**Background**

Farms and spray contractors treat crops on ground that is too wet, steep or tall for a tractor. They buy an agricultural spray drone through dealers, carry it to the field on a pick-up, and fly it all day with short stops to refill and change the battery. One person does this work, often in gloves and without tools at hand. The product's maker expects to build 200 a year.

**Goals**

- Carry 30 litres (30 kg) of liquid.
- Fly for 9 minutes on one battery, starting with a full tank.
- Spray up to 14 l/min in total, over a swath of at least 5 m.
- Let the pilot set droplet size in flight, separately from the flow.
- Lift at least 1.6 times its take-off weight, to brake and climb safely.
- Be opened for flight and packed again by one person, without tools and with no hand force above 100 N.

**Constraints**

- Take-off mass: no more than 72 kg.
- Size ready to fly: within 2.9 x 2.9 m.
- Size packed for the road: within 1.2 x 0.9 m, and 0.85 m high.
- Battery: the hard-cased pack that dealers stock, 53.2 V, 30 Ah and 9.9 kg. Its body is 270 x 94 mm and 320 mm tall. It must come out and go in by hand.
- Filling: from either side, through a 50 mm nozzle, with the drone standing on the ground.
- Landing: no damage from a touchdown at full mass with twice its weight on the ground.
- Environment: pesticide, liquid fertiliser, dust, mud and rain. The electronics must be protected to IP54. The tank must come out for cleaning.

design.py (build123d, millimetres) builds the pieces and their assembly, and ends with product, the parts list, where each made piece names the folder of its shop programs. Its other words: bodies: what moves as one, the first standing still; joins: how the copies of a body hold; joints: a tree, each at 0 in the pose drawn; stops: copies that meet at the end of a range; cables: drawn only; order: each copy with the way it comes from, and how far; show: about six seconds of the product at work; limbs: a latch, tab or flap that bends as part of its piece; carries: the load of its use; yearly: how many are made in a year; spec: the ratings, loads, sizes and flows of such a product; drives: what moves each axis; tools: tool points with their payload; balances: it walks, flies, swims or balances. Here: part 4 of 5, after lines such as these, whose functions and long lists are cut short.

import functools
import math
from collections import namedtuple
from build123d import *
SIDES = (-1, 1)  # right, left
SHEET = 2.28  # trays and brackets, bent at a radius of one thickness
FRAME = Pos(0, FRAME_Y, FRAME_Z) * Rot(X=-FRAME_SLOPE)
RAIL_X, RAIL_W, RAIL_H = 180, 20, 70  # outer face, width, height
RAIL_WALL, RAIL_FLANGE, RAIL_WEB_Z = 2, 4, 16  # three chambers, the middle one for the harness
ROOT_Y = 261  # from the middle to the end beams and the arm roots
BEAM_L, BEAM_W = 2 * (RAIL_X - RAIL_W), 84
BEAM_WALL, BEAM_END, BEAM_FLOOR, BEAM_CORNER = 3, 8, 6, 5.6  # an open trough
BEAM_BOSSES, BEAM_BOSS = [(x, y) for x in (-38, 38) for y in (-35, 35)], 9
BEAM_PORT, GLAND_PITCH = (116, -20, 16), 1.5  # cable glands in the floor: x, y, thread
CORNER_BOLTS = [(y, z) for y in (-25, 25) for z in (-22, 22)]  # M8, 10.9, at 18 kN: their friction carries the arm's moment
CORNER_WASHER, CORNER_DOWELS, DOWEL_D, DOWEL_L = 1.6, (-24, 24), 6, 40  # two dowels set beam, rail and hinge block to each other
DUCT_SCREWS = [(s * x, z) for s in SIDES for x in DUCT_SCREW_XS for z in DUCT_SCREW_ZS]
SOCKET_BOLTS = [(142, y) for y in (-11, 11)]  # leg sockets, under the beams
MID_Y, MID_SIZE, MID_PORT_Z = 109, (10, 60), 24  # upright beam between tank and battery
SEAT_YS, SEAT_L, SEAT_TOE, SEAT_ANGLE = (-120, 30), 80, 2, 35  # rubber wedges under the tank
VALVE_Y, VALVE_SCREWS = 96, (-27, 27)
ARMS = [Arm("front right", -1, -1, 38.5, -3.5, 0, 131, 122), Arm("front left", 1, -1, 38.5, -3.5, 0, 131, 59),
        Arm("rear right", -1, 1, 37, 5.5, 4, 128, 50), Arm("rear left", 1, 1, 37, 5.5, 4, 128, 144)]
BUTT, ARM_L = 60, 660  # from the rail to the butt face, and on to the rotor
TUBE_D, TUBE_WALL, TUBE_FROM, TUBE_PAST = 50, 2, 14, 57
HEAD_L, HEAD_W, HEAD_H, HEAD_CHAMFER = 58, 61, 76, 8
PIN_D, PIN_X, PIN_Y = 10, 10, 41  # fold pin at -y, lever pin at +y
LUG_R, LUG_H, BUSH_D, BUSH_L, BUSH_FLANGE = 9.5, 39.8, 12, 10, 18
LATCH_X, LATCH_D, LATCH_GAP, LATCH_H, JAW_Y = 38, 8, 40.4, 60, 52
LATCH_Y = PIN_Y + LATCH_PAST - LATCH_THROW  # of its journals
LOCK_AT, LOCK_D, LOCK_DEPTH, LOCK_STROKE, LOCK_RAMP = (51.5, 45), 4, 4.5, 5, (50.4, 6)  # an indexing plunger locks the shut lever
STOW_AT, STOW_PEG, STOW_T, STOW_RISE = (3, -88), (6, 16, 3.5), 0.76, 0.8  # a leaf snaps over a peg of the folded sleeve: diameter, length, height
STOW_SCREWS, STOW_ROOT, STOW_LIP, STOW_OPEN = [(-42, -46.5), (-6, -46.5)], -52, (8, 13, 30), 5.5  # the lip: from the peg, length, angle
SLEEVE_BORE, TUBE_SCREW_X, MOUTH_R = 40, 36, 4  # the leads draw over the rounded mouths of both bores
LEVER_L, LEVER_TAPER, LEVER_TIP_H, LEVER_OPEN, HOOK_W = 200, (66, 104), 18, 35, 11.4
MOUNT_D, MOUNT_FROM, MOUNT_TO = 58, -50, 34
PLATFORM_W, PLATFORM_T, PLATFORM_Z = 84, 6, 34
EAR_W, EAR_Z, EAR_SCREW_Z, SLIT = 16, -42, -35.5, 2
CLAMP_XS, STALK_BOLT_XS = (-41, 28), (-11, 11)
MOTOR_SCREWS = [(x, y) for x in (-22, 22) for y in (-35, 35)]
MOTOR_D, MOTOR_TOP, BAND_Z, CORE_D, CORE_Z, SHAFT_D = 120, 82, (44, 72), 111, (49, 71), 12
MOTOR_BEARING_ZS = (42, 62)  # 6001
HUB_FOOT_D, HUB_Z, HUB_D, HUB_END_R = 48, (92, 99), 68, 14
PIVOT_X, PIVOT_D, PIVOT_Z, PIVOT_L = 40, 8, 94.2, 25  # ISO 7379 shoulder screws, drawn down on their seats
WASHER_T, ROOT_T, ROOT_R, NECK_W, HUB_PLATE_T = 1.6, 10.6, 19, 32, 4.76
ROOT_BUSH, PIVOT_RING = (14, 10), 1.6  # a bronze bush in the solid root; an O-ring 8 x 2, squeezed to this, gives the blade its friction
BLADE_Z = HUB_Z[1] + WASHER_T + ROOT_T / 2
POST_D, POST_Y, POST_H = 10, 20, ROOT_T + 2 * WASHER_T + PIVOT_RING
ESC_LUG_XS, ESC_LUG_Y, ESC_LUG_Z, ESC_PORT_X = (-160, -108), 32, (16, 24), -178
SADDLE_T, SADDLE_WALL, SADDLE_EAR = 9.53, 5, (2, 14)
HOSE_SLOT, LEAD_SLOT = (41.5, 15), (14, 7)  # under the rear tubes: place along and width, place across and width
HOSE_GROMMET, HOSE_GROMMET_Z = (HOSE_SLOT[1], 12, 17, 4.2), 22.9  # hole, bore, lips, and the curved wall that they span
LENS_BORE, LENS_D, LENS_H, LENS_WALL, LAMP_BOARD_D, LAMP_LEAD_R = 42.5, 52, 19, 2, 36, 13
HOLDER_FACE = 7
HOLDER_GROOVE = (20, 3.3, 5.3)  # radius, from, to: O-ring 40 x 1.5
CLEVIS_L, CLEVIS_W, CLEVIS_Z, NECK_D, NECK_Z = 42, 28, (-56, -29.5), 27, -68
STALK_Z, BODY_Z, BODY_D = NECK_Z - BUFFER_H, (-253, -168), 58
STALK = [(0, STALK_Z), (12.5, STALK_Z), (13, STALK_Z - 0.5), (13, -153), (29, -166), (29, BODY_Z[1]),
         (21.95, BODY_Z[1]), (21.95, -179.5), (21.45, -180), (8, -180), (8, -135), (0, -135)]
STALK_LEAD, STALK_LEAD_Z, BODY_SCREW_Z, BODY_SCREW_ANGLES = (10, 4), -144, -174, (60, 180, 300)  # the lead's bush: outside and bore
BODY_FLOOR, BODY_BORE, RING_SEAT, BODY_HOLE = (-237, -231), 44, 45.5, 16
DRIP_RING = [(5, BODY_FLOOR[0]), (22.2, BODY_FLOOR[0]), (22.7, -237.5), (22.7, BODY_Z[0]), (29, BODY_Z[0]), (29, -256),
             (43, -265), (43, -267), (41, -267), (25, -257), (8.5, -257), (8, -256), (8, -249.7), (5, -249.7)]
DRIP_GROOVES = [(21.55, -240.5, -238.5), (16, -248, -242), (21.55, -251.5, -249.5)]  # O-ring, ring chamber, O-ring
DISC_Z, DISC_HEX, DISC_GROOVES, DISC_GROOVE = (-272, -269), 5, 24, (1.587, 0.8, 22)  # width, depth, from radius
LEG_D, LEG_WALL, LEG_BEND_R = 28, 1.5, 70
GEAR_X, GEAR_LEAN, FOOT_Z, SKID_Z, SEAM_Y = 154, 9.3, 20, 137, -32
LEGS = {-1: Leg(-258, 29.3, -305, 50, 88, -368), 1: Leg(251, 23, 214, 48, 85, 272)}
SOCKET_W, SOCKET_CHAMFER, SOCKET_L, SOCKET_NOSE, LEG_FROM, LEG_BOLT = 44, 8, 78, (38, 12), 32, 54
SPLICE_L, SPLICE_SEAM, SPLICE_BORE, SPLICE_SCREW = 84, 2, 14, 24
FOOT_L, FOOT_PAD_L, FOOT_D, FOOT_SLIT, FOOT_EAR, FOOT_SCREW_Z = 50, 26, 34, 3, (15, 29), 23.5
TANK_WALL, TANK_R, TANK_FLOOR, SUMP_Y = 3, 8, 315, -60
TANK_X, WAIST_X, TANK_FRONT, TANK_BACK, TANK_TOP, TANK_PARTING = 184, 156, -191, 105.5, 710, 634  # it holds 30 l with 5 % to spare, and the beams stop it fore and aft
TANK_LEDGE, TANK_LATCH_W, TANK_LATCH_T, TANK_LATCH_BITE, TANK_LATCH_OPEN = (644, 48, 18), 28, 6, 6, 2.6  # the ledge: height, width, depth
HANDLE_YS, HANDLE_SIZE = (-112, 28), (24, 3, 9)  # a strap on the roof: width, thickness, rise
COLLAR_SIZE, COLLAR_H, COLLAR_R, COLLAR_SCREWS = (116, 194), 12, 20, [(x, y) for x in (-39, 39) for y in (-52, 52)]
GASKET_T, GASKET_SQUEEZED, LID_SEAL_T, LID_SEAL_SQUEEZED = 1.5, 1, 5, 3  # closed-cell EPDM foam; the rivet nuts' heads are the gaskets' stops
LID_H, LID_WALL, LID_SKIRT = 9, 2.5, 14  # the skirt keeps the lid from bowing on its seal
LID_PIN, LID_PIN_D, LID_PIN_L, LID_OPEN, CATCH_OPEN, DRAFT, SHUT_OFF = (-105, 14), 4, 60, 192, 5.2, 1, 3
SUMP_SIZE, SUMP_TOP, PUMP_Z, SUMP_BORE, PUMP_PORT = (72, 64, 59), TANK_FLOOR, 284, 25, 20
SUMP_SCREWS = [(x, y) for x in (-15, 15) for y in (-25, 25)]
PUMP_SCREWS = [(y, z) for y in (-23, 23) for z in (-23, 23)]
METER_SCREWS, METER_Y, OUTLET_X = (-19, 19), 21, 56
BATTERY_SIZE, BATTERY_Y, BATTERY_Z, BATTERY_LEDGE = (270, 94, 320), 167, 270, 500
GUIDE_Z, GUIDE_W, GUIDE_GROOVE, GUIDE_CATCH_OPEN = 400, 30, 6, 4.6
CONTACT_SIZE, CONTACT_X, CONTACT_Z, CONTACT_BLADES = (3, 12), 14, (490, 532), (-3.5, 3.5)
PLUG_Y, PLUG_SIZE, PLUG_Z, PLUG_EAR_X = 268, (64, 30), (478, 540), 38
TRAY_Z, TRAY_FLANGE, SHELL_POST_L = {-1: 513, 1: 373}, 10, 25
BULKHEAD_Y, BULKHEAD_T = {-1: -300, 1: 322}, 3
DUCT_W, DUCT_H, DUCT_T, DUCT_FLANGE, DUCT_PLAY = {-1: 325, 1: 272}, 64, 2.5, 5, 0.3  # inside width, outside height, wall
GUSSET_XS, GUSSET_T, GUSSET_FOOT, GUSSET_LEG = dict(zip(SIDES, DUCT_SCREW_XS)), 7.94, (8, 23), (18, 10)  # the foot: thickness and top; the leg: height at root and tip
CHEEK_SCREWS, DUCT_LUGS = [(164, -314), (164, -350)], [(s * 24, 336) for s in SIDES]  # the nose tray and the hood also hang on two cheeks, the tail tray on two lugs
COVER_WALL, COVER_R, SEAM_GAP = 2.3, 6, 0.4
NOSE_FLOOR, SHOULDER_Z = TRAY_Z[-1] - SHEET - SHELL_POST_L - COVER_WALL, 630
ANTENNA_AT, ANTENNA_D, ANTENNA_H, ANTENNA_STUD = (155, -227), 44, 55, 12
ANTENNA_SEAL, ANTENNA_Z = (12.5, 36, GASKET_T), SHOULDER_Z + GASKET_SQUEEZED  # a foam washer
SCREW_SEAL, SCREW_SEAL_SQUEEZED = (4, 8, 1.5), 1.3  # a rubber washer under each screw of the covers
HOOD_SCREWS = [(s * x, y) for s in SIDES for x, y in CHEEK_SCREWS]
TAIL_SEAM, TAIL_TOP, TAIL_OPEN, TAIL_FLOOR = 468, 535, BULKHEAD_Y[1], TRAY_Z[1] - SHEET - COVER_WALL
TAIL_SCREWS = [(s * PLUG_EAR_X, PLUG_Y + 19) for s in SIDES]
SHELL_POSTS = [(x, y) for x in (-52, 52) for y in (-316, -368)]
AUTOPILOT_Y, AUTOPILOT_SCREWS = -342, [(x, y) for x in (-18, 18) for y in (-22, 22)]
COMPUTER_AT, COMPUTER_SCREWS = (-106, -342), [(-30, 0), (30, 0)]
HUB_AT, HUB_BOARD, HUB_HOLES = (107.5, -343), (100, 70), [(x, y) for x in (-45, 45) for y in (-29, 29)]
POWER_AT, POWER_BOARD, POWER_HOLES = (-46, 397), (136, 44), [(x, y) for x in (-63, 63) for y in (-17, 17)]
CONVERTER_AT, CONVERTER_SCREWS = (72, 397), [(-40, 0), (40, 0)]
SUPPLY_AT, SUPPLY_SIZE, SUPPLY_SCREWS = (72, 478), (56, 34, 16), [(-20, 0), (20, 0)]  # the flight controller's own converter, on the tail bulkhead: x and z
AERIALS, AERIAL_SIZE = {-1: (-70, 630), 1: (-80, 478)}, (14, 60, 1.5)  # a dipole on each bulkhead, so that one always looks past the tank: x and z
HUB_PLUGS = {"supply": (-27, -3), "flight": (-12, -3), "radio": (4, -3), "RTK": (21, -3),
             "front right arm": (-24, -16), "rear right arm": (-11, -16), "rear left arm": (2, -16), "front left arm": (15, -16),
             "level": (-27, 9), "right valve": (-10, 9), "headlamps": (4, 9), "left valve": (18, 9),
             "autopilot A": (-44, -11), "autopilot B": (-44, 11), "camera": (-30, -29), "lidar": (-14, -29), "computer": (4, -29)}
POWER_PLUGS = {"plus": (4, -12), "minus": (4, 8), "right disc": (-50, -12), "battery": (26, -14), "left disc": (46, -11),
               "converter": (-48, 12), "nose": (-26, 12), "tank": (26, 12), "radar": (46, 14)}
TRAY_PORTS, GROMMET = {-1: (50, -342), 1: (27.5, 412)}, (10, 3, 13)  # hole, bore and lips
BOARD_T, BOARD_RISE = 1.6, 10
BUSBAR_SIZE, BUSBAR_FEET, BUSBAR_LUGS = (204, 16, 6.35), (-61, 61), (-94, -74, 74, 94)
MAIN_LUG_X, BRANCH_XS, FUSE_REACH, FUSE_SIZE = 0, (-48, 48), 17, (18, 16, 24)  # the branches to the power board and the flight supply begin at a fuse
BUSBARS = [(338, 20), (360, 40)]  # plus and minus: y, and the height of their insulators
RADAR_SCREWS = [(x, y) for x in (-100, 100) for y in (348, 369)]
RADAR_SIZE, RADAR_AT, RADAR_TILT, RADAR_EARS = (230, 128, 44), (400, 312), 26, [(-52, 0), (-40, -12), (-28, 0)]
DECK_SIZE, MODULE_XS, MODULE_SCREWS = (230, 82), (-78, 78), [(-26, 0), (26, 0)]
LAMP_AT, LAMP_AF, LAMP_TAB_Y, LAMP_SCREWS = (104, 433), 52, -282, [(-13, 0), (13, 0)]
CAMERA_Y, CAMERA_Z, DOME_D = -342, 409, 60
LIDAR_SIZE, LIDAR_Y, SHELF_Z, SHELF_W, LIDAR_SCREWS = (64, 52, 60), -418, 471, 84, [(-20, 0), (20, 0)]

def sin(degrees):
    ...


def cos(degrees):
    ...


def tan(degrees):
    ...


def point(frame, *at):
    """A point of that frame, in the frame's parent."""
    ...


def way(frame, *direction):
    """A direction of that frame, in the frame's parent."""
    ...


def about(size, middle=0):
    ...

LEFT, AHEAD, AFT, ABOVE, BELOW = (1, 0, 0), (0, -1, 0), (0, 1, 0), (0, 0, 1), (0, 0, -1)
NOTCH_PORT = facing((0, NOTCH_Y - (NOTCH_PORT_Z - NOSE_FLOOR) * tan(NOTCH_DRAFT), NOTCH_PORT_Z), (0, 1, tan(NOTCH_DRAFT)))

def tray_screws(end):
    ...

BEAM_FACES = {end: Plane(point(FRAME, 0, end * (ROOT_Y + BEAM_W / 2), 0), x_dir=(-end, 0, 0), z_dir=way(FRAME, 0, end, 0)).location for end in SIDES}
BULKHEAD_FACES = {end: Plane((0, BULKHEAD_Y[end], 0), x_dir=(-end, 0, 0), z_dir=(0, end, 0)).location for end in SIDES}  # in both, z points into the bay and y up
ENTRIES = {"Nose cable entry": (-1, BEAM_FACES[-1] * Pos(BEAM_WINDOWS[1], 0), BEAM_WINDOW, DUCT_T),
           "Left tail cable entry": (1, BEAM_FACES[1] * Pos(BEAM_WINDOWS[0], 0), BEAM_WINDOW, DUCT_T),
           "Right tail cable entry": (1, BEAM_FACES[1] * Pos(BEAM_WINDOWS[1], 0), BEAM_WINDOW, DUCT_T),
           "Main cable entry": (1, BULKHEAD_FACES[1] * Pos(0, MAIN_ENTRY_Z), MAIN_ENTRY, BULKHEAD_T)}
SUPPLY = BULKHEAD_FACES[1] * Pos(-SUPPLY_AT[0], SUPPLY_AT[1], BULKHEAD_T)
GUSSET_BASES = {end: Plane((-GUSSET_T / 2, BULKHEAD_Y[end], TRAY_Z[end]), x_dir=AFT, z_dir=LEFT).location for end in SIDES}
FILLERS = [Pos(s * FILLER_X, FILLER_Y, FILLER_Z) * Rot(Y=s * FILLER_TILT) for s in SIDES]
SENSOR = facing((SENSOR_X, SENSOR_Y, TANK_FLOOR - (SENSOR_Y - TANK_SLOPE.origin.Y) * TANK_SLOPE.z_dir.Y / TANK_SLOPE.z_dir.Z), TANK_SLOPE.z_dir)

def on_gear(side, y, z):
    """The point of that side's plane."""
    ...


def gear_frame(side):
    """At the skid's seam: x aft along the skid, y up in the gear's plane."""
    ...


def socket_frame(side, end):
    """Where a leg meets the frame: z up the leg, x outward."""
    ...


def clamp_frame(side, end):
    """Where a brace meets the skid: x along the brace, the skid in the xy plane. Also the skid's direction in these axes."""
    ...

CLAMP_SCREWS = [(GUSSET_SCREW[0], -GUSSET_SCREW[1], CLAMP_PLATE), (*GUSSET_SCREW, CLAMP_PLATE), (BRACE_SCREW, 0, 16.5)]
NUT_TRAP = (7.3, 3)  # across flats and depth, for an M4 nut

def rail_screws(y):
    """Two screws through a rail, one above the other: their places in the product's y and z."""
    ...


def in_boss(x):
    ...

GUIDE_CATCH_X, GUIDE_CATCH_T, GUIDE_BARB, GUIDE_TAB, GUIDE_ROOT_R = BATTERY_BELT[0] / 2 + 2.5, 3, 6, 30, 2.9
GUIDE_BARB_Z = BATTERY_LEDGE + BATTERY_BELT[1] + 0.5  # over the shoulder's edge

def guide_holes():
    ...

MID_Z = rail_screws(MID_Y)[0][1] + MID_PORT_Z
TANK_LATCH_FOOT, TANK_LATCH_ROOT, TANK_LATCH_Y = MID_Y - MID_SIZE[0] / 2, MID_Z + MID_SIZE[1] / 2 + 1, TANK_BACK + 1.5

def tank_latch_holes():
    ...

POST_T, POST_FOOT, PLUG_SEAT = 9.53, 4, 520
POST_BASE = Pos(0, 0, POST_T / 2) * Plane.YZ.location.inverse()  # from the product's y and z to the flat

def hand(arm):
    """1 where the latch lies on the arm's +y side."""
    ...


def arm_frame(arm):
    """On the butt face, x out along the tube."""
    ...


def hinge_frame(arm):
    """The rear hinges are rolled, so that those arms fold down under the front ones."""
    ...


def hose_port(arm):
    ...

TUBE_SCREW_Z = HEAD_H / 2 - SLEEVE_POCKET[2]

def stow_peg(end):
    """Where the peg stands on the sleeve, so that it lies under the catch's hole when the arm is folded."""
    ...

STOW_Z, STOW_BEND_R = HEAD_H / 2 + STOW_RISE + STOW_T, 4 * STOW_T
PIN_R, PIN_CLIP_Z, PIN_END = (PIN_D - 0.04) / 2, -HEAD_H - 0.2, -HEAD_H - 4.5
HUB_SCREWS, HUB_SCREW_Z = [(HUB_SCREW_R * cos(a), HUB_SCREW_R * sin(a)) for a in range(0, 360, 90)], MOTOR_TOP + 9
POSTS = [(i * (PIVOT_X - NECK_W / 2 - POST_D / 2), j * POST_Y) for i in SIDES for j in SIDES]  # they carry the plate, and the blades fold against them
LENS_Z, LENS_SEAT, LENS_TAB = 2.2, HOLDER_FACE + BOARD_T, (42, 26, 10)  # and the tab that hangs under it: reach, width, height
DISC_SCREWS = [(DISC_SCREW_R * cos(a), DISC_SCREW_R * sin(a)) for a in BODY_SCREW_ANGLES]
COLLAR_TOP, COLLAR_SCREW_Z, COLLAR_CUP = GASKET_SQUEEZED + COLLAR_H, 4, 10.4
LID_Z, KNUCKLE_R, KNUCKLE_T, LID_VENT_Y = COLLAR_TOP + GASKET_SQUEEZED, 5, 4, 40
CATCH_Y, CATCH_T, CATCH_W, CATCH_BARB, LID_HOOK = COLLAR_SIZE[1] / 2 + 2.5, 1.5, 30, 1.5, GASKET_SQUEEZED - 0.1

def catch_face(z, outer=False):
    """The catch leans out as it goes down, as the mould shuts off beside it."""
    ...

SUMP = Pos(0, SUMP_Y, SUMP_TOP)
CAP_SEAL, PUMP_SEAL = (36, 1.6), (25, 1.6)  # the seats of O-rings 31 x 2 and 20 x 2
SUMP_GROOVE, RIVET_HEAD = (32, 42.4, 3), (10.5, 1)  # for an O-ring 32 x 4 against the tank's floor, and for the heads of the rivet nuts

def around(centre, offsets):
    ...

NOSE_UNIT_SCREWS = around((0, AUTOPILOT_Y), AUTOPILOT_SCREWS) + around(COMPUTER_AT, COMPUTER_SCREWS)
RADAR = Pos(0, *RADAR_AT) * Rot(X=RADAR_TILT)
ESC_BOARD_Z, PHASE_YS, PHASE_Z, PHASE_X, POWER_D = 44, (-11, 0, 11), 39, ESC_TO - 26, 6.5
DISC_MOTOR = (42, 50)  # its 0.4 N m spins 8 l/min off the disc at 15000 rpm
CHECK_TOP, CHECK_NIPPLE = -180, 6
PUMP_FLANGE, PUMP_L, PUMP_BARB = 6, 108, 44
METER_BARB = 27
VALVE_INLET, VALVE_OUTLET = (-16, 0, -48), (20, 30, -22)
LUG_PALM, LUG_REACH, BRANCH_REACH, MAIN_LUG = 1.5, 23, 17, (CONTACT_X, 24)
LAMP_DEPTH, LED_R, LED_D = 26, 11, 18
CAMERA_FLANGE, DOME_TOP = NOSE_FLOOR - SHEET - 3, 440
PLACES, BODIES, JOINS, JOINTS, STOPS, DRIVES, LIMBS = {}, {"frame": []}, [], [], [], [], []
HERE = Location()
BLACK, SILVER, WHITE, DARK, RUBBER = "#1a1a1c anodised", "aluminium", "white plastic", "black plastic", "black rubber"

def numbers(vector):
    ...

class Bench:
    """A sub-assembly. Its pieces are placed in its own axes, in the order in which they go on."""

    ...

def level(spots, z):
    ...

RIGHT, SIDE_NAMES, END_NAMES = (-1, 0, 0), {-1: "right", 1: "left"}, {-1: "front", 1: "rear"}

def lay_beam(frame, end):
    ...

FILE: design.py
def lay_frame(shop):
    frame, rails = shop.within(FRAME), {}
    for end in SIDES:
        frame.take(lay_beam(frame, end), (LEFT, 100))
        rails[end] = frame.put(f"{SIDE_NAMES[end].capitalize()} rail", Pos(end * (RAIL_X - RAIL_W / 2), 0, 0), ((end, 0, 0), 50))
    for arm in ARMS:
        inward, face = (-arm.side, 0, 0), BEAM_L / 2 - BEAM_END
        shop.put(f"{arm.name.capitalize()} hinge block", hinge_frame(arm), ((arm.side, 0, 0), 80))
        for piece, x in (("Washer M8", face), ("Cap screw M8x45", face - CORNER_WASHER)):
            for pair in (CORNER_BOLTS[:2], CORNER_BOLTS[2:]):
                frame.fasten(piece, [(arm.side * x, arm.end * ROOT_Y + y, z) for y, z in pair], inward, (inward, 48), (ABOVE, 80))
    frame.fasten("Cable gland", [(s * BEAM_PORT[0], end * (ROOT_Y + BEAM_PORT[1]), -RAIL_H / 2) for s, end in ((-1, -1), (1, -1), (1, 1))], BELOW)  # the fourth hole drains
    middle = shop.aside("middle beam")
    middle.put("Middle beam", Pos(0, MID_Y, MID_Z))
    latch = middle.put("Tank latch", HERE, (AHEAD, 30))
    middle.fasten("Button screw M5x16", [b.at for b in tank_latch_holes()], AHEAD)
    shop.take(middle, (ABOVE, 120))
    LIMBS.append({"name": "tank latch", "of": latch, "at": [0, TANK_LATCH_FOOT - TANK_LATCH_T / 2, TANK_LATCH_ROOT], "axis": [-1, 0, 0], "range": [0, TANK_LATCH_OPEN],
                  "box": [[-TANK_LATCH_W, MID_Y - 30, TANK_LATCH_ROOT + 0.5], [TANK_LATCH_W, MID_Y + 30, TANK_TOP]]})
    for s in SIDES:
        out, guide = (s, 0, 0), shop.aside(f"{SIDE_NAMES[s]} guide", Pos(0, BATTERY_Y, 0) * Rot(Z=90 - 90 * s))
        copy = guide.put(f"{SIDE_NAMES[s].capitalize()} battery guide")
        guide.fasten("Insert M5", [b.at for b in guide_holes()], LEFT, join=(copy, "press"))  # they are set with heat
        shop.take(guide, (ABOVE, 150))
        shop.fasten("Button screw M5x10", [(s * (RAIL_X - RAIL_W + RAIL_WALL), y, z) for y, z in rail_screws(MID_Y) + rail_screws(BATTERY_Y)], out)
        if s > 0:
            root = BATTERY_LEDGE + GUIDE_ROOT_R
            LIMBS.append({"name": "battery catch", "of": copy, "at": [GUIDE_CATCH_X + GUIDE_CATCH_T / 2, BATTERY_Y, root], "axis": [0, 1, 0], "range": [0, GUIDE_CATCH_OPEN],
                          "box": [[GUIDE_CATCH_X - GUIDE_BARB - 1, -GUIDE_W, root + 0.5], [GUIDE_CATCH_X + GUIDE_CATCH_T + 1, GUIDE_W, GUIDE_BARB_Z + GUIDE_TAB + 1]]})
        for y in SEAT_YS:
            frame.put("Tank seat", Pos(s * (RAIL_X - RAIL_W), y, RAIL_H / 2) * Rot(Z=90 - 90 * s), (ABOVE, 80), join=(rails[s], "glue"))
        valve = frame.within(Pos(s * (RAIL_X - RAIL_W / 2), VALVE_Y, -RAIL_H / 2))
        valve.put(f"{SIDE_NAMES[s].capitalize()} spray valve", HERE, (BELOW, 80))
        valve.fasten("Cap screw M4x8", [(0, y, -4) for y in VALVE_SCREWS], BELOW, (BELOW, 80))


def lay_gear(shop):
    legs = {}
    for side in SIDES:
        skid = shop.aside(f"{SIDE_NAMES[side]} skid")
        gear = skid.within(gear_frame(side))
        gear.put("Skid splice", Plane((0, 0, 0), x_dir=AHEAD, z_dir=LEFT).location)
        for end in SIDES:
            leg = skid.aside(f"{END_NAMES[end]} leg")
            legs[side, end] = leg.put(f"{END_NAMES[end].capitalize()} leg", gear_frame(side))
            foot = leg.within(gear_frame(side) * Pos(point(gear_frame(side).inverse(), on_gear(side, LEGS[end].foot_y, FOOT_Z))) * Rot(Y=90))
            foot.put("Foot sleeve", join=(legs[side, end], "clamp"), along=legs[side, end])
            foot.fasten("Cap screw M4x20", [(FOOT_EAR[0] / 2, FOOT_SCREW_Z, 0)], LEFT)
            foot.fasten("Lock nut M4", [(-FOOT_EAR[0] / 2, FOOT_SCREW_Z, 0)], RIGHT)
            socket = leg.within(socket_frame(side, end))
            socket.put(f"{END_NAMES[end].capitalize()} {SIDE_NAMES[side]} leg socket", HERE, (ABOVE, 70))
            socket.fasten("Cap screw M5x45", [(SOCKET_W / 2, 0, -LEG_BOLT)], LEFT)
            gear.take(leg, ((end, 0, 0), 70))
        gear.fasten("Button screw M5x8", [(end * SPLICE_SCREW, -LEG_D / 2, 0) for end in SIDES], AHEAD)
        frame = shop.within(FRAME)
        frame.take(skid, (BELOW, 80))
        frame.fasten("Cap screw M6x16", [(side * x, end * ROOT_Y + y, BEAM_FLOOR - RAIL_H / 2) for end in SIDES for x, y in SOCKET_BOLTS], ABOVE, (ABOVE, 100))
    for end in SIDES:
        clamps = {side: shop.within(clamp_frame(side, end)[0]) for side in SIDES}
        name = f"{END_NAMES[end].capitalize()} brace"
        halves = [(side, clamp.put(f"{name} clamp, nut half", HERE, (BELOW, 60))) for side, clamp in clamps.items() if side > 0]
        clamps[1].put(name, Pos(clamps[1].frame.position.X, 0, 0), (ABOVE, 60))
        halves.append((-1, clamps[-1].put(f"{name} clamp, nut half", HERE, (BELOW, 60))))
        for side, clamp in clamps.items():
            halves.append((side, clamp.put(f"{name} clamp, head half", HERE, (ABOVE, 60))))
            clamp.fasten("Lock nut M4", [(x, y, NUT_TRAP[1] - z) for x, y, z in CLAMP_SCREWS], BELOW)
            clamp.fasten("Cap screw M4x16", CLAMP_SCREWS[:2], ABOVE)
            clamp.fasten("Cap screw M4x35", CLAMP_SCREWS[2:], ABOVE)
        JOINS.extend([half, legs[side, end], "clamp"] for side, half in halves)


NOSE_Z, TAIL_Z = TRAY_Z[-1], TRAY_Z[1]
BOARD_Z = {end: TRAY_Z[end] - SHEET + BOARD_RISE for end in SIDES}
BEAM_TOPS = {end: FRAME * Pos(0, end * ROOT_Y, RAIL_H / 2) for end in SIDES}
BUSBAR_TOPS = [Vector(0, y, TAIL_Z + height + BUSBAR_SIZE[2]) for y, height in BUSBARS]
FUSE_TOPS = [(x - math.copysign(FUSE_REACH, x), 0, FUSE_SIZE[2] + LUG_PALM) for x in BRANCH_XS]


def lay_board(tray, sheet, end, piece, centre, spots, thickness=BOARD_T):
    tray.fasten("Standoff M3", level(around(centre, spots), TRAY_Z[end] - SHEET), ABOVE, (BELOW, 30), join=(sheet, "press"))
    tray.put(piece, Pos(*centre, BOARD_Z[end]), (ABOVE, 60))
    tray.fasten("Cap screw M3x6", level(around(centre, spots), BOARD_Z[end] + thickness), ABOVE)


def lay_bulkhead(shop, end):
    name, outward, beam = {-1: "Nose", 1: "Tail"}[end], (0, end, 0), shop.within(BEAM_FACES[end])
    bench = shop.aside(f"{name.lower()} bulkhead")
    wall = bench.put(f"{name} bulkhead", BULKHEAD_FACES[end])
    duct = bench.put(f"{name} duct", HERE, (outward, 50), join=(wall, "glue"))
    if end > 0:
        bench.fasten("Insert M4", level(DUCT_LUGS, TRAY_Z[end]), BELOW, join=(duct, "press"))
    for entry, (_, place, _, thickness) in (item for item in ENTRIES.items() if item[1][0] == end):
        bench.within(place).put(entry, HERE, (ABOVE, 20), join=(duct if thickness == DUCT_T else wall, "press"))
    x, z = AERIALS[end]
    bench.put("Radio aerial", BULKHEAD_FACES[end] * Pos(-end * x, z) * Rot(Y=180), ((0, -end, 0), 20), join=(wall, "glue"))
    bench.put(f"{name} bay seal", HERE, join=(wall, "glue"), in_place="wound")
    shop.take(bench, (outward, 100))
    bare = [(x, z) for x, z in DUCT_SCREWS if end > 0 and in_boss(x)]
    if bare:
        beam.fasten("Button screw M4x10", level(bare, DUCT_T), ABOVE)
    shop.step([shop.place(f"{name} gusset", Pos(s * GUSSET_XS[end], 0, 0) * GUSSET_BASES[end]) for s in SIDES], (outward, 60))
    for s in SIDES if end < 0 else ():
        side, screws = shop.aside(f"{SIDE_NAMES[s]} cheek"), [(s * x, y) for x, y in CHEEK_SCREWS]
        cheek = side.put(f"{SIDE_NAMES[s].capitalize()} cheek")
        side.fasten("Insert M4", level(screws, TRAY_Z[end]), BELOW, join=(cheek, "press"))
        side.fasten("Insert M4", level(screws, SHOULDER_Z - COVER_WALL), ABOVE, join=(cheek, "press"))
        shop.take(side, (outward, 60))
    beam.fasten("Cap screw M4x16", level([spot for spot in DUCT_SCREWS if spot not in bare], DUCT_T + GUSSET_FOOT[0]), ABOVE)


def lay_trays(shop):
    nose = shop.aside("nose tray")
    sheet = nose.put("Nose tray")
    nose.put("Tray grommet", Pos(*TRAY_PORTS[-1], NOSE_Z - SHEET / 2), (ABOVE, 20))
    lay_board(nose, sheet, -1, "Hub board", HUB_AT, HUB_HOLES)
    nose.fasten("Shell post", level(SHELL_POSTS, NOSE_Z - SHEET), BELOW)
    nose.fasten("Button screw M4x8", level(SHELL_POSTS, NOSE_Z), ABOVE)
    nose.put("Companion computer", Pos(*COMPUTER_AT, NOSE_Z), (ABOVE, 60))
    nose.put("Autopilot", Pos(0, AUTOPILOT_Y, NOSE_Z), (ABOVE, 60))  # its sensors have their own soft mounts inside, so its case is screwed down hard
    nose.fasten("Button screw M4x8", level(NOSE_UNIT_SCREWS, NOSE_Z - SHEET), BELOW)

    tail = shop.aside("tail tray")
    sheet = tail.put("Tail tray")
    tail.fasten("Clinch nut M4", level(RADAR_SCREWS, TAIL_Z), ABOVE, join=(sheet, "press"))
    tail.put("Tray grommet", Pos(*TRAY_PORTS[1], TAIL_Z - SHEET / 2), (ABOVE, 20))
    lay_board(tail, sheet, 1, "Power board", POWER_AT, POWER_HOLES)
    lay_board(tail, sheet, 1, "Converter", CONVERTER_AT, CONVERTER_SCREWS)
    for y, height in BUSBARS:
        tail.fasten(f"Insulator {height}", [(x, y, TAIL_Z) for x in BUSBAR_FEET], ABOVE)
        tail.fasten("Button screw M4x8", [(x, y, TAIL_Z - SHEET) for x in BUSBAR_FEET], BELOW)

    shop.step([shop.place("Socket post", Pos(s * PLUG_EAR_X, 0, 0) * POST_BASE.inverse()) for s in SIDES], (ABOVE, 100))
    shop.within(BEAM_TOPS[1]).fasten("Button screw M4x12", level(BEAM_BOSSES, POST_FOOT), ABOVE, (ABOVE, 100))
    for end, tray in zip(SIDES, (nose, tail)):
        lay_bulkhead(shop, end)
        shop.take(tray, (BELOW, 1), ((0, end, 0), 150))
        shop.fasten("Button screw M4x10", level(tray_screws(end), TRAY_Z[end] - SHEET), BELOW)

    for pole, top in zip(SIDES, BUSBAR_TOPS):
        bar, studs = shop.within(Pos(top)), level([(x, 0) for x in (*BUSBAR_LUGS, *BRANCH_XS, MAIN_LUG_X)], LUG_PALM)
        bar.put("Busbar", Pos(0, 0, -BUSBAR_SIZE[2]), (ABOVE, 60))
        bar.fasten("Button screw M4x12", [(x, 0, 0) for x in BUSBAR_FEET], ABOVE)
        bar.step([bar.place("Cable lug", Pos(x, 0, 0)) for x in BUSBAR_LUGS], (ABOVE, 6), (AFT, 16), (ABOVE, 150))
        branches = [bar.place("Branch lug", Pos(x, 0, 0) * Rot(Z=180)) if pole > 0 else bar.place(fuse, Pos(x, 0, 0) * Rot(Z=180 * (x > 0)))
                    for x, fuse in zip(BRANCH_XS, ("Power board fuse", "Flight supply fuse"))]
        bar.step([*branches, bar.place("Flag lug", Pos(MAIN_LUG_X, 0, 0) * Rot(Z=90 + 90 * pole))], (ABOVE, 20), (AFT, 100))
        for spots in [studs, *[FUSE_TOPS] * (pole < 0)]:
            if spots is FUSE_TOPS:
                bar.step([bar.place("Branch lug", Pos(x, 0, FUSE_SIZE[2]) * Rot(Z=math.copysign(90, x))) for x, _, _ in spots], (ABOVE, 150))
            bar.fasten("Lug washer", spots, ABOVE, (ABOVE, 150))
            bar.fasten("Button screw M6x10", [(x, y, z + 0.5) for x, y, z in spots], ABOVE, (ABOVE, 150))
    shop.put("Flight supply", SUPPLY, (AFT, 140))
    shop.within(SUPPLY).fasten("Button screw M4x8", level(SUPPLY_SCREWS, -BULKHEAD_T), BELOW)

    frame = shop.within(FRAME)
    deck = shop.aside("radio deck", BEAM_TOPS[-1])
    deck.put("Radio deck")
    for piece, x in zip(("Radio", "RTK receiver"), MODULE_XS):
        deck.put(piece, Pos(x, 0, SHEET), (ABOVE, 40))
        deck.fasten("Button screw M4x8", level(around((x, 0), MODULE_SCREWS), 0), BELOW)
    frame.take(deck, (ABOVE, 100))
    shop.within(BEAM_TOPS[-1]).fasten("Button screw M4x8", level(BEAM_BOSSES, SHEET), ABOVE, (ABOVE, 100))

    shop.step([shop.place("Battery socket"), *[shop.place("Socket contact", Pos(s * CONTACT_X, 0, 0)) for s in SIDES]], (ABOVE, 100))
    shop.fasten("Cap screw M4x10", [(s * PLUG_EAR_X, PLUG_Y, PLUG_SEAT + 4) for s in SIDES], ABOVE)


def motor_frame(arm):
    return arm_frame(arm) * Pos(ARM_L, 0, 0)


def latch_frame(arm):
    return hinge_frame(arm) * Rot(X=90 - 90 * hand(arm))


def tube_name(arm):
    return "Front arm tube" if arm.end < 0 else f"{arm.name.capitalize()} arm tube"


def rotor_turn(arm):
    """From the arm's line to the blades'."""
    return arm.rotor - 90 + arm.side * (90 - arm.end * arm.heading)


LAMP = Pos(TUBE_PAST, 0, 0) * Rot(Y=90)


def lay_bushes(bench, piece, y):
    copy = bench.put(piece)
    for s in SIDES:
        bench.fasten("Hinge bush", [(PIN_X, y, s * LUG_H / 2)], (0, 0, s), join=(copy, "press"))
    return copy


def lay_atomizer(tip, arm):
    disc = f"{SIDE_NAMES[arm.side]} disc"
    tip.put("Stalk clevis", HERE, (BELOW, 50))
    tip.fasten("Cap screw M5x35", [(x, CLEVIS_W / 2, EAR_SCREW_Z) for x in STALK_BOLT_XS], AFT)
    tip.fasten("Lock nut M5", [(x, -CLEVIS_W / 2, EAR_SCREW_Z) for x in STALK_BOLT_XS], AHEAD)
    tip.step([tip.place("Buffer plate", Pos(0, 0, STALK_Z)), tip.place("Buffer rubber", Pos(0, 0, STALK_Z)), tip.place("Buffer plate", Pos(0, 0, NECK_Z) * Rot(X=180))], (BELOW, 50))
    tip.put("Atomizer stalk", HERE, (BELOW, 50))  # it is clocked with its lead to the tip, and set there with thread lock
    tip.fasten("Lead bush", [(STALK[2][0], 0, STALK_LEAD_Z)], LEFT)
    head = tip.aside("atomizer")
    head.put("Atomizer body")
    head.put("Check valve", HERE, (LEFT, 50))  # screwed in with sealant while it can still turn
    head.motor(disc, (0, 0, DISC_Z[0]), BELOW, head.step([head.place("Disc motor"), head.place("Disc motor rotor", body=disc)], (ABOVE, 110)), 0.4, 0.8, 15000)
    drip = head.aside("drip ring")
    copy = drip.put("Drip ring")
    for _, z0, z1 in DRIP_GROOVES[::-2]:
        drip.put("O-ring 43x1.5", Pos(0, 0, (z0 + z1) / 2), (ABOVE, 30))
    drip.fasten("Shaft seal", [(0, 0, DRIP_RING[-1][1])], BELOW, join=(copy, "press"))
    head.take(drip, (BELOW, 50))
    head.fasten("Cap screw M3x30", level(DISC_SCREWS, DRIP_RING[9][1]), BELOW)
    spinner = head.within(body=disc)
    spinner.put("Spray disc", HERE, (BELOW, 30))
    spinner.fasten("Washer M3", [(0, 0, DISC_Z[0])], BELOW)
    spinner.fasten("Button screw M3x6", [(0, 0, DISC_Z[0] - 0.5)], BELOW)
    tip.take(head, (BELOW, 60))
    for a in BODY_SCREW_ANGLES:
        tip.within(Rot(Z=a)).fasten("Button screw M3x12", [(BODY_D / 2, 0, BODY_SCREW_Z)], LEFT)


def lay_arm(shop, arm):
    fold, latch, rotor, lock, stow, h = *(f"{arm.name} {word}" for word in ("fold", "latch", "rotor", "lock", "stow catch")), hand(arm)
    bench = shop.aside(f"{arm.name} arm", body=fold)
    tip, root = bench.within(motor_frame(arm)), bench.within(latch_frame(arm))
    tube = tip.put(tube_name(arm))
    if arm.end > 0:
        tip.put("Hose grommet", Pos(HOSE_SLOT[0], 0, -HOSE_GROMMET_Z), (BELOW, 20))
    head = root.aside("sleeve")
    sleeve = lay_bushes(head, f"{END_NAMES[arm.end].capitalize()} arm sleeve", -PIN_Y)
    upper = head.within(Rot(X=90 - 90 * h))  # the sleeve's upper side, whichever way it is turned
    latch_pin = upper.put("Latch pin", Pos(LATCH_X, h * LATCH_Y, LATCH_H / 2) * Rot(Z=90 - 90 * h), (ABOVE, 90))
    upper.fasten("Flange nut M6", [(LATCH_X, h * LATCH_Y, -LATCH_H / 2)], BELOW)
    (peg_x, peg_y), (_, peg_l, peg_h) = stow_peg(arm.end), STOW_PEG
    upper.fasten("Stow peg", [(peg_x, h * peg_y, HEAD_H / 2 + peg_h - peg_l)], ABOVE, join=(sleeve, "press"))
    root.take(head, (RIGHT, 110))
    JOINS.append([sleeve, tube, "glue"])
    for s in SIDES:
        root.fasten("Button screw M5x8", [(TUBE_SCREW_X, 0, s * TUBE_SCREW_Z)], (0, 0, s))

    tip.put("Motor mount", HERE, (LEFT, 130), join=(tube, "clamp"))
    for s in SIDES:
        tip.fasten("Button screw M4x6", [(0, s * MOUNT_D / 2, 0)], (0, s, 0))
    tip.fasten("Cap screw M5x16", [(x, EAR_W / 2, EAR_SCREW_Z) for x in CLAMP_XS], AFT)
    fixed = [tip.place(piece) for piece in ("Motor stator", "Motor base", "Motor winding")] + [tip.place("Motor bearing outer ring", Pos(0, 0, z)) for z in MOTOR_BEARING_ZS]
    turning = [tip.place(piece, Rot(Z=rotor_turn(arm)), rotor) for piece in ("Motor magnet ring", "Motor bell")]
    turning += [tip.place("Motor bearing inner ring", Pos(0, 0, z), rotor) for z in MOTOR_BEARING_ZS]
    # Motor and controller come wired as a set: the phase leads end at terminals under the controller's lid.
    # The controller's other leads plug in under its foot, through the port in the tube; those plugs aren't drawn
    case, board = tip.place("Controller case"), tip.place("Controller board")
    tip.step([*fixed, *turning, case, board], (ABOVE, 90))
    tip.motor(rotor, (0, 0, MOTOR_TOP), (0, 0, h), [fixed[0], turning[0]], 11, 18, 3100)
    tip.fasten("Cap screw M5x16", level(MOTOR_SCREWS, PLATFORM_Z - PLATFORM_T), BELOW, (BELOW, 100))

    JOINS.append([case, tube, "clamp"])
    for x in ESC_LUG_XS:
        tip.put("Controller saddle", Plane((x - SADDLE_T / 2, 0, 0), x_dir=AFT, z_dir=LEFT).location, (BELOW, 70), join=(tube, "clamp"))
    tip.fasten("Cap screw M4x20", [(x, s * ESC_LUG_Y, ESC_LUG_Z[1]) for x in ESC_LUG_XS for s in SIDES], ABOVE, (ABOVE, 80))

    lamp = tip.aside("lamp", LAMP)
    holder = lamp.put("Lamp holder")
    lamp.put("O-ring 40x1.5", Pos(0, 0, sum(HOLDER_GROOVE[1:]) / 2), (ABOVE, 20))
    colour = "Green" if arm.end < 0 else "Red"
    lamp.put(f"{colour} lamp board", Pos(0, 0, HOLDER_FACE), (ABOVE, 20))
    lamp.put(f"{colour} lens", HERE, (ABOVE, 30))
    lamp.fasten("Lens washer", [(0, 0, LENS_SEAT + LENS_WALL)], ABOVE)
    lamp.fasten("Cap screw M3x10", [(0, 0, LENS_SEAT + LENS_WALL + 0.5)], ABOVE)
    tip.take(lamp, (LEFT, 40))
    JOINS.append([holder, tube, "glue"])
    if arm.end > 0:
        lay_atomizer(tip, arm)

    hinge, top = shop.within(latch_frame(arm)), shop.within(hinge_frame(arm))
    hinge.take(bench, (LEFT, 80))
    handle = hinge.aside(f"{arm.name} lever", body=latch)
    lever = lay_bushes(handle, "Latch lever", PIN_Y)
    hinge.take(handle, (AFT, 22), ((cos(LEVER_OPEN), sin(LEVER_OPEN), 0), 120), turn={"at": numbers(point(hinge.frame, PIN_X, PIN_Y, 0)), "axis": numbers(way(hinge.frame, *ABOVE)), "angle": LEVER_OPEN})
    top.fasten("Hinge pin", [(PIN_X, s * PIN_Y, HEAD_H / 2) for s in SIDES], ABOVE, (ABOVE, 100))
    for s in SIDES:
        top.put("E-clip", Pos(PIN_X, s * PIN_Y, HEAD_H / 2 + PIN_CLIP_Z - 1.02) * Rot(Z=90 + 90 * s), ((0, s, 0), 30))
    plunger = Pos(LOCK_AT[0], h * LOCK_AT[1], LATCH_H / 2)
    _, lock_pin = top.step([top.place("Plunger body", plunger, fold), top.place("Plunger pin", plunger, lock)], (ABOVE, 60))
    screws = [(x, h * y) for x, y in STOW_SCREWS]
    top.fasten("Washer M4", level(screws, HEAD_H / 2), ABOVE)
    catch = top.put(f"{SIDE_NAMES[-h].capitalize()}-hand stow catch", HERE, (ABOVE, 60))
    top.fasten("Button screw M4x10", level(screws, STOW_Z), ABOVE)
    LIMBS.append({"name": stow, "of": catch, "at": numbers(point(top.frame, 0, h * STOW_ROOT, STOW_Z - STOW_T / 2)), "axis": numbers(way(top.frame, -h, 0, 0)), "range": [0, STOW_OPEN],
                  "box": [[-BUTT, min(h * STOW_ROOT, -h * 110), HEAD_H / 2], [BUTT, max(h * STOW_ROOT, -h * 110), STOW_Z + STOW_LIP[1]]]})

    hinge_block, blades = f"{arm.name.capitalize()} hinge block-1", [f"{arm.name} blade {n}" for n in (1, 2)]
    stowed = {lock: LOCK_STROKE, latch: LEVER_OPEN, stow: STOW_OPEN, blades[0]: 90, blades[1]: -90, rotor: h * ((270 - rotor_turn(arm)) % 360 - 180)}
    hinge.joint(fold, "hinge", "frame", (PIN_X, -PIN_Y, 0), BELOW, range=[0, arm.fold], after=stowed, holds_by=[lever, latch_pin])
    hinge.joint(latch, "hinge", "frame", (PIN_X, PIN_Y, 0), ABOVE, range=[0, LEVER_OPEN], after={lock: LOCK_STROKE}, holds_by=[lock_pin, lever])
    top.joint(lock, "slide", fold, plunger.position, ABOVE, range=[0, LOCK_STROKE], holds_by="hand")
    STOPS.extend({"joint": joint, "at": at, "between": pair} for joint, at, pair in (
        (fold, 0, [sleeve, hinge_block]), (fold, arm.fold, [sleeve, hinge_block]), (latch, 0, [lever, sleeve]), (latch, LEVER_OPEN, [lever, hinge_block])))
    return stowed


def lay_propeller(shop, arm):
    rotor = f"{arm.name} rotor"
    shaft = shop.within(motor_frame(arm) * Rot(Z=rotor_turn(arm)), rotor)
    propeller, pivots = shaft.aside(f"{arm.name} propeller"), [(s * PIVOT_X, 0) for s in SIDES]
    hub, plate_z = propeller.put("Propeller hub"), HUB_Z[1] + POST_H
    washers = propeller.fasten("Friction washer", level(pivots[::-1], HUB_Z[1]), ABOVE)
    for n, washer in zip((1, 2), washers):
        name = f"{arm.name} blade {n}"
        pivot = propeller.aside(f"blade {n}", Rot(Z=180 * (n - 1)) * Pos(PIVOT_X, 0, BLADE_Z), name)
        piece = "Anticlockwise blade" if hand(arm) > 0 else "Clockwise blade"
        core = pivot.put(f"{piece} core")
        blade = pivot.put(piece, HERE, (ABOVE, 40), join=(core, "overmould"))
        pivot.fasten("Root bush", [(0, 0, -ROOT_BUSH[1] / 2)], ABOVE, join=(blade, "press"))
        propeller.take(pivot, (ABOVE, 60))
        pivot.joint(name, "hinge", rotor, (0, 0, 0), ABOVE, range=[-90, 90], holds_by=[washer, blade])
        STOPS.extend({"joint": name, "at": at, "between": [blade, hub]} for at in (-90, 90))
    propeller.fasten("Friction washer", level(pivots, BLADE_Z + ROOT_T / 2), ABOVE)
    propeller.fasten("O-ring 8x2", level(pivots, plate_z - PIVOT_RING / 2), ABOVE)
    propeller.put("Hub plate", Pos(0, 0, plate_z), (ABOVE, 30))
    propeller.fasten("Shoulder screw", level(pivots, PIVOT_Z), ABOVE)
    propeller.fasten("Lock nut M6", level(pivots, HUB_Z[0]), BELOW)
    propeller.fasten("Button screw M4x12", level(POSTS, plate_z + HUB_PLATE_T), ABOVE)
    shaft.take(propeller, (ABOVE, 100))
    shaft.fasten("Cap screw M5x16", level(HUB_SCREWS, HUB_SCREW_Z), ABOVE)


HEADLAMPS = [Plane((s * LAMP_AT[0], LAMP_TAB_Y - SHEET, LAMP_AT[1]), x_dir=LEFT, z_dir=AHEAD).location for s in SIDES]
CAMERA = Pos(0, CAMERA_Y, CAMERA_Z)
SQUEEZE = (GASKET_T - GASKET_SQUEEZED) / 2  # foam seals are drawn at their free thickness, with half their squeeze in each face


def lay_cover_screws(shop, spots, z):
    shop.fasten("Screw seal", level(spots, z), ABOVE, (ABOVE, 90))
    shop.fasten("Button screw M4x10", level(spots, z + SCREW_SEAL_SQUEEZED), ABOVE, (ABOVE, 90))

def lay_covers(shop):
    nose = shop.aside("nose shell")
    shell = nose.put("Nose shell")
    nose.put("Nose seam strip", HERE, join=(shell, "glue"), in_place="wound")
    nose.within(NOTCH_PORT).put("Tray grommet", Pos(0, 0, COVER_WALL / 2), (BELOW, 20))
    shop.take(nose, (BELOW, 20), (AHEAD, 230))
    bar = shop.aside("lamp bar")
    bar.put("Lamp bar")
    for frame in HEADLAMPS:
        lamp = bar.within(frame)
        lamp.step([lamp.place("Headlamp"), *[lamp.place("Headlamp lens", Rot(Z=a) * Pos(LED_R, 0, LAMP_DEPTH)) for a in (30, 150, 270)]], (ABOVE, 120))
        lamp.fasten("Button screw M4x8", level(LAMP_SCREWS, -SHEET), BELOW)
    shop.take(bar, (BELOW, 30), (AHEAD, 200))
    camera = shop.within(CAMERA)
    gimbal, head, _ = camera.step([camera.place("Camera gimbal"), camera.place("Camera head", body="camera"), camera.place("Camera dome")], (BELOW, 100))
    camera.motor("camera", (0, 0, 0), LEFT, [gimbal, head], 0.1, 0.3, 30, range=[-90, 90])
    shop.fasten("Cap screw M4x16", level(SHELL_POSTS, CAMERA_FLANGE), BELOW, (BELOW, 120))
    shop.put("Lidar", Pos(0, LIDAR_Y, SHELF_Z), (AHEAD, 100))
    shop.fasten("Button screw M4x8", level(around((0, LIDAR_Y), LIDAR_SCREWS), SHELF_Z - SHEET), BELOW)
    hood = shop.aside("hood")
    hood.put("Hood")
    antennas = [(s * ANTENNA_AT[0], ANTENNA_AT[1]) for s in SIDES]
    hood.fasten("Antenna seal", level(antennas, SHOULDER_Z - SQUEEZE), ABOVE)
    hood.fasten("RTK antenna", level(antennas, ANTENNA_Z), ABOVE, (ABOVE, 90))
    hood.fasten("Antenna nut", level(antennas, SHOULDER_Z - COVER_WALL), BELOW)
    shop.take(hood, (ABOVE, 130))
    lay_cover_screws(shop, HOOD_SCREWS, SHOULDER_Z)

    tail = shop.aside("tail shell")
    shell = tail.put("Tail shell")
    tail.put("Tail seam strip", HERE, join=(shell, "glue"), in_place="wound")
    shop.take(tail, (BELOW, 5), (AFT, 150))
    shop.put("Radar bracket", HERE, (BELOW, 60))
    shop.fasten("Button screw M4x10", level(RADAR_SCREWS, TAIL_FLOOR - SHEET), BELOW, (BELOW, 100))
    radar = shop.within(RADAR)
    shop.put("Radar", RADAR, (BELOW, 110))
    for s in SIDES:
        radar.fasten("Button screw M4x10", [(s * (RADAR_SIZE[0] / 2 + SHEET), y, z) for y, z in RADAR_EARS], (s, 0, 0))
    shop.put("Tail cover", HERE, (ABOVE, 100))
    lay_cover_screws(shop, TAIL_SCREWS, TAIL_TOP)


PUMPS = {s: Plane((s * SUMP_SIZE[0] / 2, SUMP_Y, PUMP_Z), x_dir=AFT, z_dir=(s, 0, 0)).location for s in SIDES}
METER = Pos(0, METER_Y, PUMP_Z)


def lay_tank(shop):
    bench = shop.aside("tank", body="tank")
    tank, sump = bench.put("Tank"), bench.within(SUMP)
    sump.fasten("Rivet nut", level(SUMP_SCREWS, 0), BELOW, join=(tank, "crimp"))  # each is upset behind the wall, and drawn unset
    sump.put("O-ring 32x4", Pos(0, 0, -SUMP_GROOVE[2] / 2), (BELOW, 30))
    sump.put("Sump block", HERE, (BELOW, 30))
    sump.fasten("Cap screw M5x70", level(SUMP_SCREWS, -SUMP_SIZE[2]), BELOW, (BELOW, 90))
    cap = sump.aside("strainer", Pos(0, 0, -SUMP_SIZE[2]))
    cap.put("Strainer cap")
    cap.put("O-ring 31x2", Pos(0, 0, CAP_SEAL[1] / 2), (ABOVE, 30))
    cap.put("Sump strainer", HERE, (ABOVE, 30))
    sump.take(cap, (BELOW, 80))
    for s, frame in PUMPS.items():
        pump, name = bench.within(frame), f"{SIDE_NAMES[s]} pump"
        pump.put("O-ring 20x2", Pos(0, 0, -PUMP_SEAL[1] / 2), (ABOVE, 30))
        pump.motor(name, (0, 0, 0), ABOVE, pump.step([pump.place("Pump"), pump.place("Pump impeller", body=name)], (ABOVE, 160)), 0.15, 0.35, 11000)
        pump.fasten("Cap screw M4x16", level(PUMP_SCREWS, PUMP_FLANGE), ABOVE, (ABOVE, 160))
    bench.put("Flow meter", METER, (AFT, 140))
    bench.fasten("Cap screw M4x12", [(0, SUMP_Y + SUMP_SIZE[1] / 2 + 4, PUMP_Z + z) for z in METER_SCREWS], AFT, (AFT, 140))
    sensor = bench.within(SENSOR)
    _, sleeve = sensor.step([sensor.place("Level switch"), sensor.place("Level switch sleeve")], (ABOVE, 70))
    JOINS.append([sleeve, tank, "press"])
    for s, frame in zip(SIDES, FILLERS):
        filler, name = bench.within(frame), f"{SIDE_NAMES[s]} lid"
        filler.fasten("Rivet nut", level(COLLAR_SCREWS, 0), ABOVE, join=(tank, "crimp"))
        filler.put("Collar gasket", Pos(0, 0, -SQUEEZE), (ABOVE, 30))
        collar = filler.put("Filler collar", HERE, (ABOVE, 30))
        filler.fasten("Button screw M5x16", level(COLLAR_SCREWS, COLLAR_SCREW_Z), ABOVE)
        filler.put("Filler strainer", HERE, (ABOVE, 70), join=(collar, "rests"))
        filler.put("Lid seal", Pos(0, 0, COLLAR_TOP - (LID_SEAL_T - LID_SEAL_SQUEEZED) / 2), (ABOVE, 30), join=(collar, "glue"))
        cover = filler.aside(name, body=name)
        lid = cover.put("Filler lid")
        cover.put("Breather valve", Pos(0, LID_VENT_Y, LID_Z + LID_H), (BELOW, 30), join=(lid, "snap"))
        filler.take(cover, (ABOVE, 40))
        filler.fasten("Lid pin", [(s * LID_PIN_L / 2, *LID_PIN)], (-s, 0, 0), ((s, 0, 0), 110), join=(collar, "press"))
        filler.joint(name, "hinge", "tank", (0, *LID_PIN), LEFT, range=[0, LID_OPEN], after={f"{name} catch": CATCH_OPEN}, holds_by="hand")
        STOPS.append({"joint": name, "at": LID_OPEN, "between": [lid, f"RTK antenna-{SIDES.index(s) + 1}"]})  # open, it lies over on its back
        LIMBS.append({"name": f"{name} catch", "of": lid, "box": [[-CATCH_W, CATCH_Y - 0.5, -5], [CATCH_W, catch_face(LID_HOOK, True) + CATCH_BARB + 1, LID_Z + LID_H - LID_WALL - 0.5]],
                      "at": numbers(point(frame, 0, CATCH_Y, LID_Z + LID_H - LID_WALL)), "axis": numbers(way(frame, *RIGHT)), "range": [0, CATCH_OPEN]})
    spots = [(0, y) for y in HANDLE_YS]
    bench.fasten("Rivet nut", level(spots, TANK_TOP), ABOVE, join=(tank, "crimp"))
    bench.put("Tank handle", Pos(0, 0, TANK_TOP + RIVET_HEAD[1]), (ABOVE, 30))
    bench.fasten("Button screw M5x16", level(spots, TANK_TOP + RIVET_HEAD[1] + HANDLE_SIZE[1]), ABOVE)
    shop.take(bench, (ABOVE, 480))
    # The tank is filled in place. It sits in its wedges between the beams, under its latch; drained, it is lifted out by its strap to be cleaned,
    #   after two hose couplings and two plugs are parted
    shop.joint("tank", "slide", "frame", (0, SUMP_Y, TANK_FLOOR), ABOVE, range=[0, 450], loose=True, after={"tank latch": TANK_LATCH_OPEN})
    shop.within(body="battery").put("Battery", HERE, (ABOVE, 480))
    shop.joint("battery", "slide", "frame", (0, BATTERY_Y, BATTERY_Z), ABOVE, range=[0, 450], loose=True, after={"battery catch": GUIDE_CATCH_OPEN})


SHOP = Bench("drone")
lay_frame(SHOP)
lay_gear(SHOP)
lay_trays(SHOP)
STOWED = [lay_arm(SHOP, arm) for arm in ARMS]
lay_covers(SHOP)
lay_tank(SHOP)
for each in ARMS:
    lay_propeller(SHOP, each)


# ---------------------------------------------------------------- Cables and hoses
# Leads are threaded with bare crimped contacts, which are then clicked into their board plugs. Each disc motor has its own inline plug, and the tank has two: one for the level switch, one for the pumps and the meter.
def corners_rounded(points, radius, hanging):
    """Each corner gives way to the two ends of its bend: (number of the corner, point, direction) all along. A hanging cable sweeps from run to run."""
    runs = [b - a for a, b in zip(points, points[1:])]
    ways = [run.normalized() for run in runs]
    turns = [tan(a.get_angle(b) / 2) for a, b in zip(ways, ways[1:])]
    wanted = [0, *(max(radius * turn, min(a.length, b.length) / 2 * (hanging and b.length > 60 < a.length)) for turn, a, b in zip(turns, runs, runs[1:])), 0]
    room = [min(1, 0.98 * run.length / max(a + b, 0.1)) for run, a, b in zip(runs, wanted, wanted[1:])]
    path = [(0, points[0], ways[0])]
    for i in range(1, len(points) - 1):
        reach = wanted[i] * min(room[i - 1], room[i])
        path += [(i, points[i] - ways[i - 1] * reach, ways[i - 1]), (i, points[i] + ways[i] * reach, ways[i])]
    return path + [(len(points) - 1, points[-1], ways[-1])]


CABLES = []


def cable(d, finish, *stretches, hanging=False):
    """stretches: a body, and the corners that lie on it."""
    bodies, points = zip(*[(body, Vector(p)) for body, corners in stretches for p in corners])
    CABLES.append({"d": d, "finish": finish, "through": [[bodies[i], numbers(p), numbers(u)] for i, p, u in corners_rounded(points, 3.3 * d, hanging)]})


def lead(d, *corners, finish=RUBBER, body="frame", hanging=False):
    cable(d, finish, (body, corners), hanging=hanging)


def on(frame, *corners):
    return [point(frame, *corner) for corner in corners]


def crossings(frame, size):
    """Where cables pass that rectangle of the frame's xy plane: place, direction and diameter."""
    found = []
    for each in CABLES:
        path = [(point(frame.inverse(), *p), way(frame.inverse(), *u)) for _, p, u in each["through"]]
        for (a, start), (b, end) in zip(path, path[1:]):
            if a.Z * b.Z < 0:
                bend = Edge.make_spline([a, b], tangents=[start, end])
                t = min((k / 200 for k in range(201)), key=lambda t: abs((bend @ t).Z))
                found += [(bend @ t, bend % t, each["d"])] * (abs((bend @ t).X) < size[0] / 2 and abs((bend @ t).Y) < size[1] / 2)
    return found


def plug(name, rise):
    """A board's plug, and the corner above it."""
    end, centre, plugs = (-1, HUB_AT, HUB_PLUGS) if name[0] == "hub" else (1, POWER_AT, POWER_PLUGS)
    (x, y), = around(centre, [plugs[name[1]]])
    return [Vector(x, y, BOARD_Z[end] + BOARD_T + z) for z in (0, rise)]


# The places of the hub board's leads in the front beam's left window: x and z
HUB_LANES = {name: (x, z) for z, names in ((12, ("level", "radio", "RTK", "front left arm")), (0, ("supply", "front right arm", "rear right arm", "rear left arm")),
                                           (-12, ("flight", "right valve", "headlamps", "left valve"))) for x, name in zip((67, 79, 90, 101), names)}


def from_hub(name, y):
    """Through the nose's cable entry into the front beam, as far as that y from its middle."""
    x, z = HUB_LANES[name]
    return [*plug(("hub", name), 32 + z), *on(FRAME, (x, -ROOT_Y - BEAM_W / 2 - 14, z), (x, y - ROOT_Y, z))]


ACROSS_Y, RAIL_LANES = 372, about(8, RAIL_X - RAIL_W / 2)  # in each rail: a 12 V lead, and the rear arm's signals


def from_power(name, x):
    """Between the two busbars and through a cable entry into the rear beam."""
    foot, top = plug(("power", name), 26.5)
    return [foot, top, *[Vector(top.X, ACROSS_Y, top.Z)] * (top.Y > POWER_AT[1] and x > 0), *[Vector(x, ACROSS_Y, top.Z)] * (abs(x - top.X) > 20), Vector(x, ROOT_Y + BEAM_W / 2 + 14, top.Z)]


def through_hinge(arm, y, z, x, coil_r=19.5, angle=None):
    """The way through a hinge: the corner at that distance from the frame's middle, and three loose turns in the tube, which give the 90 mm that folding draws out."""
    h, angle = hand(arm), angle or math.degrees(math.atan2(z, y))
    start, along = (f(FRAME.inverse() * hinge_frame(arm), *v) for f, v in ((point, (0, h * y, z)), (way, LEFT)))
    turns = [(44, 13, 0), *[(48 + 20 * i, coil_r, 60 * i) for i in range(1, 19)], (442, 11, 55)]
    coil = [(along_tube, h * r * cos(angle + a), r * sin(angle + a)) for along_tube, r, a in turns]
    return point(FRAME, start + along * ((arm.side * x - start.X) / along.X)), on(hinge_frame(arm), (8, h * y, z), *coil)


def clipped(barb, inward, body="frame"):
    """A hose's end, pushed over that barb and held by a stainless ear clip."""
    lead(HOSE_D + 1.5, barb + inward * 2, barb + inward * 8, finish="stainless steel", body=body)
    return barb + inward * 10


SIGNAL_D, THIN_D, HOSE_D, POWER_LANE, RED, CLEAR_HOSE = 4, 3, 12, 8.6, "red rubber", "#e4e4e0 plastic"
COUPLING_XS = (98, 116, 140)


def wire_arm(arm):
    s, h, fold, tip, side = arm.side, hand(arm), f"{arm.name} fold", motor_frame(arm), SIDE_NAMES[arm.side]
    rail, inner = RAIL_X - RAIL_W / 2, ESC_BOARD_Z
    for pole, finish, top in zip(SIDES, (RED, RUBBER), BUSBAR_TOPS):
        z, x = pole * POWER_LANE, s * BUSBAR_LUGS[2 if arm.end < 0 else 3]
        corner, tube = through_hinge(arm, 1.5, z, rail if arm.end < 0 else RAIL_X - 2)
        y = ROOT_Y - 10 if arm.end < 0 else point(FRAME.inverse(), corner).Y
        lug = [top + Vector(x, -LUG_REACH - back, 3) for back in (0, 8)]
        cable(POWER_D, finish, ("frame", [*lug, *on(FRAME, (x, y, z), *[(s * rail, y, z)] * (arm.end < 0)), corner]),
              (fold, [*tube, *on(tip, (ESC_PORT_X - pole * 4.5, -4 * h, z), (ESC_PORT_X - pole * 4.5, -4 * h, inner))]))
    corner, tube = through_hinge(arm, 8.5, 2.2, RAIL_X - 4 if arm.end < 0 else RAIL_LANES[1])
    y = point(FRAME.inverse(), corner).Y + ROOT_Y if arm.end < 0 else 14
    start = from_hub(f"{arm.name} arm", y) + on(FRAME, *[(s * RAIL_LANES[1], y - ROOT_Y, 0)] * (arm.end > 0))
    cable(SIGNAL_D, RUBBER, ("frame", [*start, corner]), (fold, [*tube, *on(tip, (ESC_PORT_X - 3, 6 * h, 2), (ESC_PORT_X - 3, 6 * h, inner))]))
    for y in PHASE_YS:  # 10 mm2 each, silicone
        lead(POWER_D, *on(tip, (PHASE_X, y, PHASE_Z), (-60, y, PHASE_Z)), body=fold)
    lead(THIN_D, *on(tip, (ESC_PORT_X + 4, 6 * h, inner), (ESC_PORT_X + 4, 6 * h, 12), (-100, 13 * h, 12), (20, 13 * h, 12), (40, 0, LAMP_LEAD_R), (TUBE_PAST + HOLDER_FACE, 0, LAMP_LEAD_R)), body=fold)
    if arm.end < 0:
        return
    corner, tube = through_hinge(arm, 8.5, -2.2, RAIL_X - 4)
    x, y = HOSE_SLOT[0], LEAD_SLOT[0]
    into, out = inline_plug(*on(tip, (x, y, -2), (x, y, STALK_LEAD_Z)), 0.65, fold)
    cable(SIGNAL_D, RUBBER, ("frame", [*from_power(f"{side} disc", s * 105), point(FRAME, s * 105, point(FRAME.inverse(), corner).Y, -3), corner]),
          (fold, [*tube, point(tip, -100, y, -2), *into]))
    lead(SIGNAL_D, *out, *on(tip, (24, 0, STALK_LEAD_Z), (-5, 0, STALK_LEAD_Z), (-5, 0, BODY_FLOOR[1] + DISC_MOTOR[1])), body=fold)
    valve = FRAME * Pos(s * rail, VALVE_Y, -RAIL_H / 2)
    inlet, outlet = (point(valve, s * x, y, z) for x, y, z in (VALVE_INLET, VALVE_OUTLET))
    barb = point(METER, s * OUTLET_X, METER_BARB, 0)
    coupling = [Vector(s * x, inlet.Y, inlet.Z) for x in COUPLING_XS]  # valved, so that neither side drips
    cable(HOSE_D, RUBBER, ("tank", [clipped(barb, Vector(AHEAD), "tank")]), ("frame", [(barb.X, inlet.Y, barb.Z), (barb.X, inlet.Y, inlet.Z), coupling[0]]))
    for d, *ends in zip((16, 19), coupling, coupling[1:]):
        lead(d, *ends, finish=DARK)
    lead(HOSE_D, coupling[-1], clipped(inlet, Vector(s, 0, 0)))
    port, corner, tube = hose_port(arm), *through_hinge(arm, 0, 0, RAIL_X + 22, 17, 180)
    cable(HOSE_D, CLEAR_HOSE, ("frame", [clipped(outlet, way(FRAME, *AHEAD)), outlet + way(FRAME, *AFT) * 20, point(hinge_frame(arm), port.at - port.along * 12), corner]),
          (fold, [*tube, *on(tip, (-130, -12 * h, -6), (-30, 0, 16), (x, 0, 16)), clipped(point(tip, x, 0, CHECK_TOP), way(tip, *BELOW), fold)]))
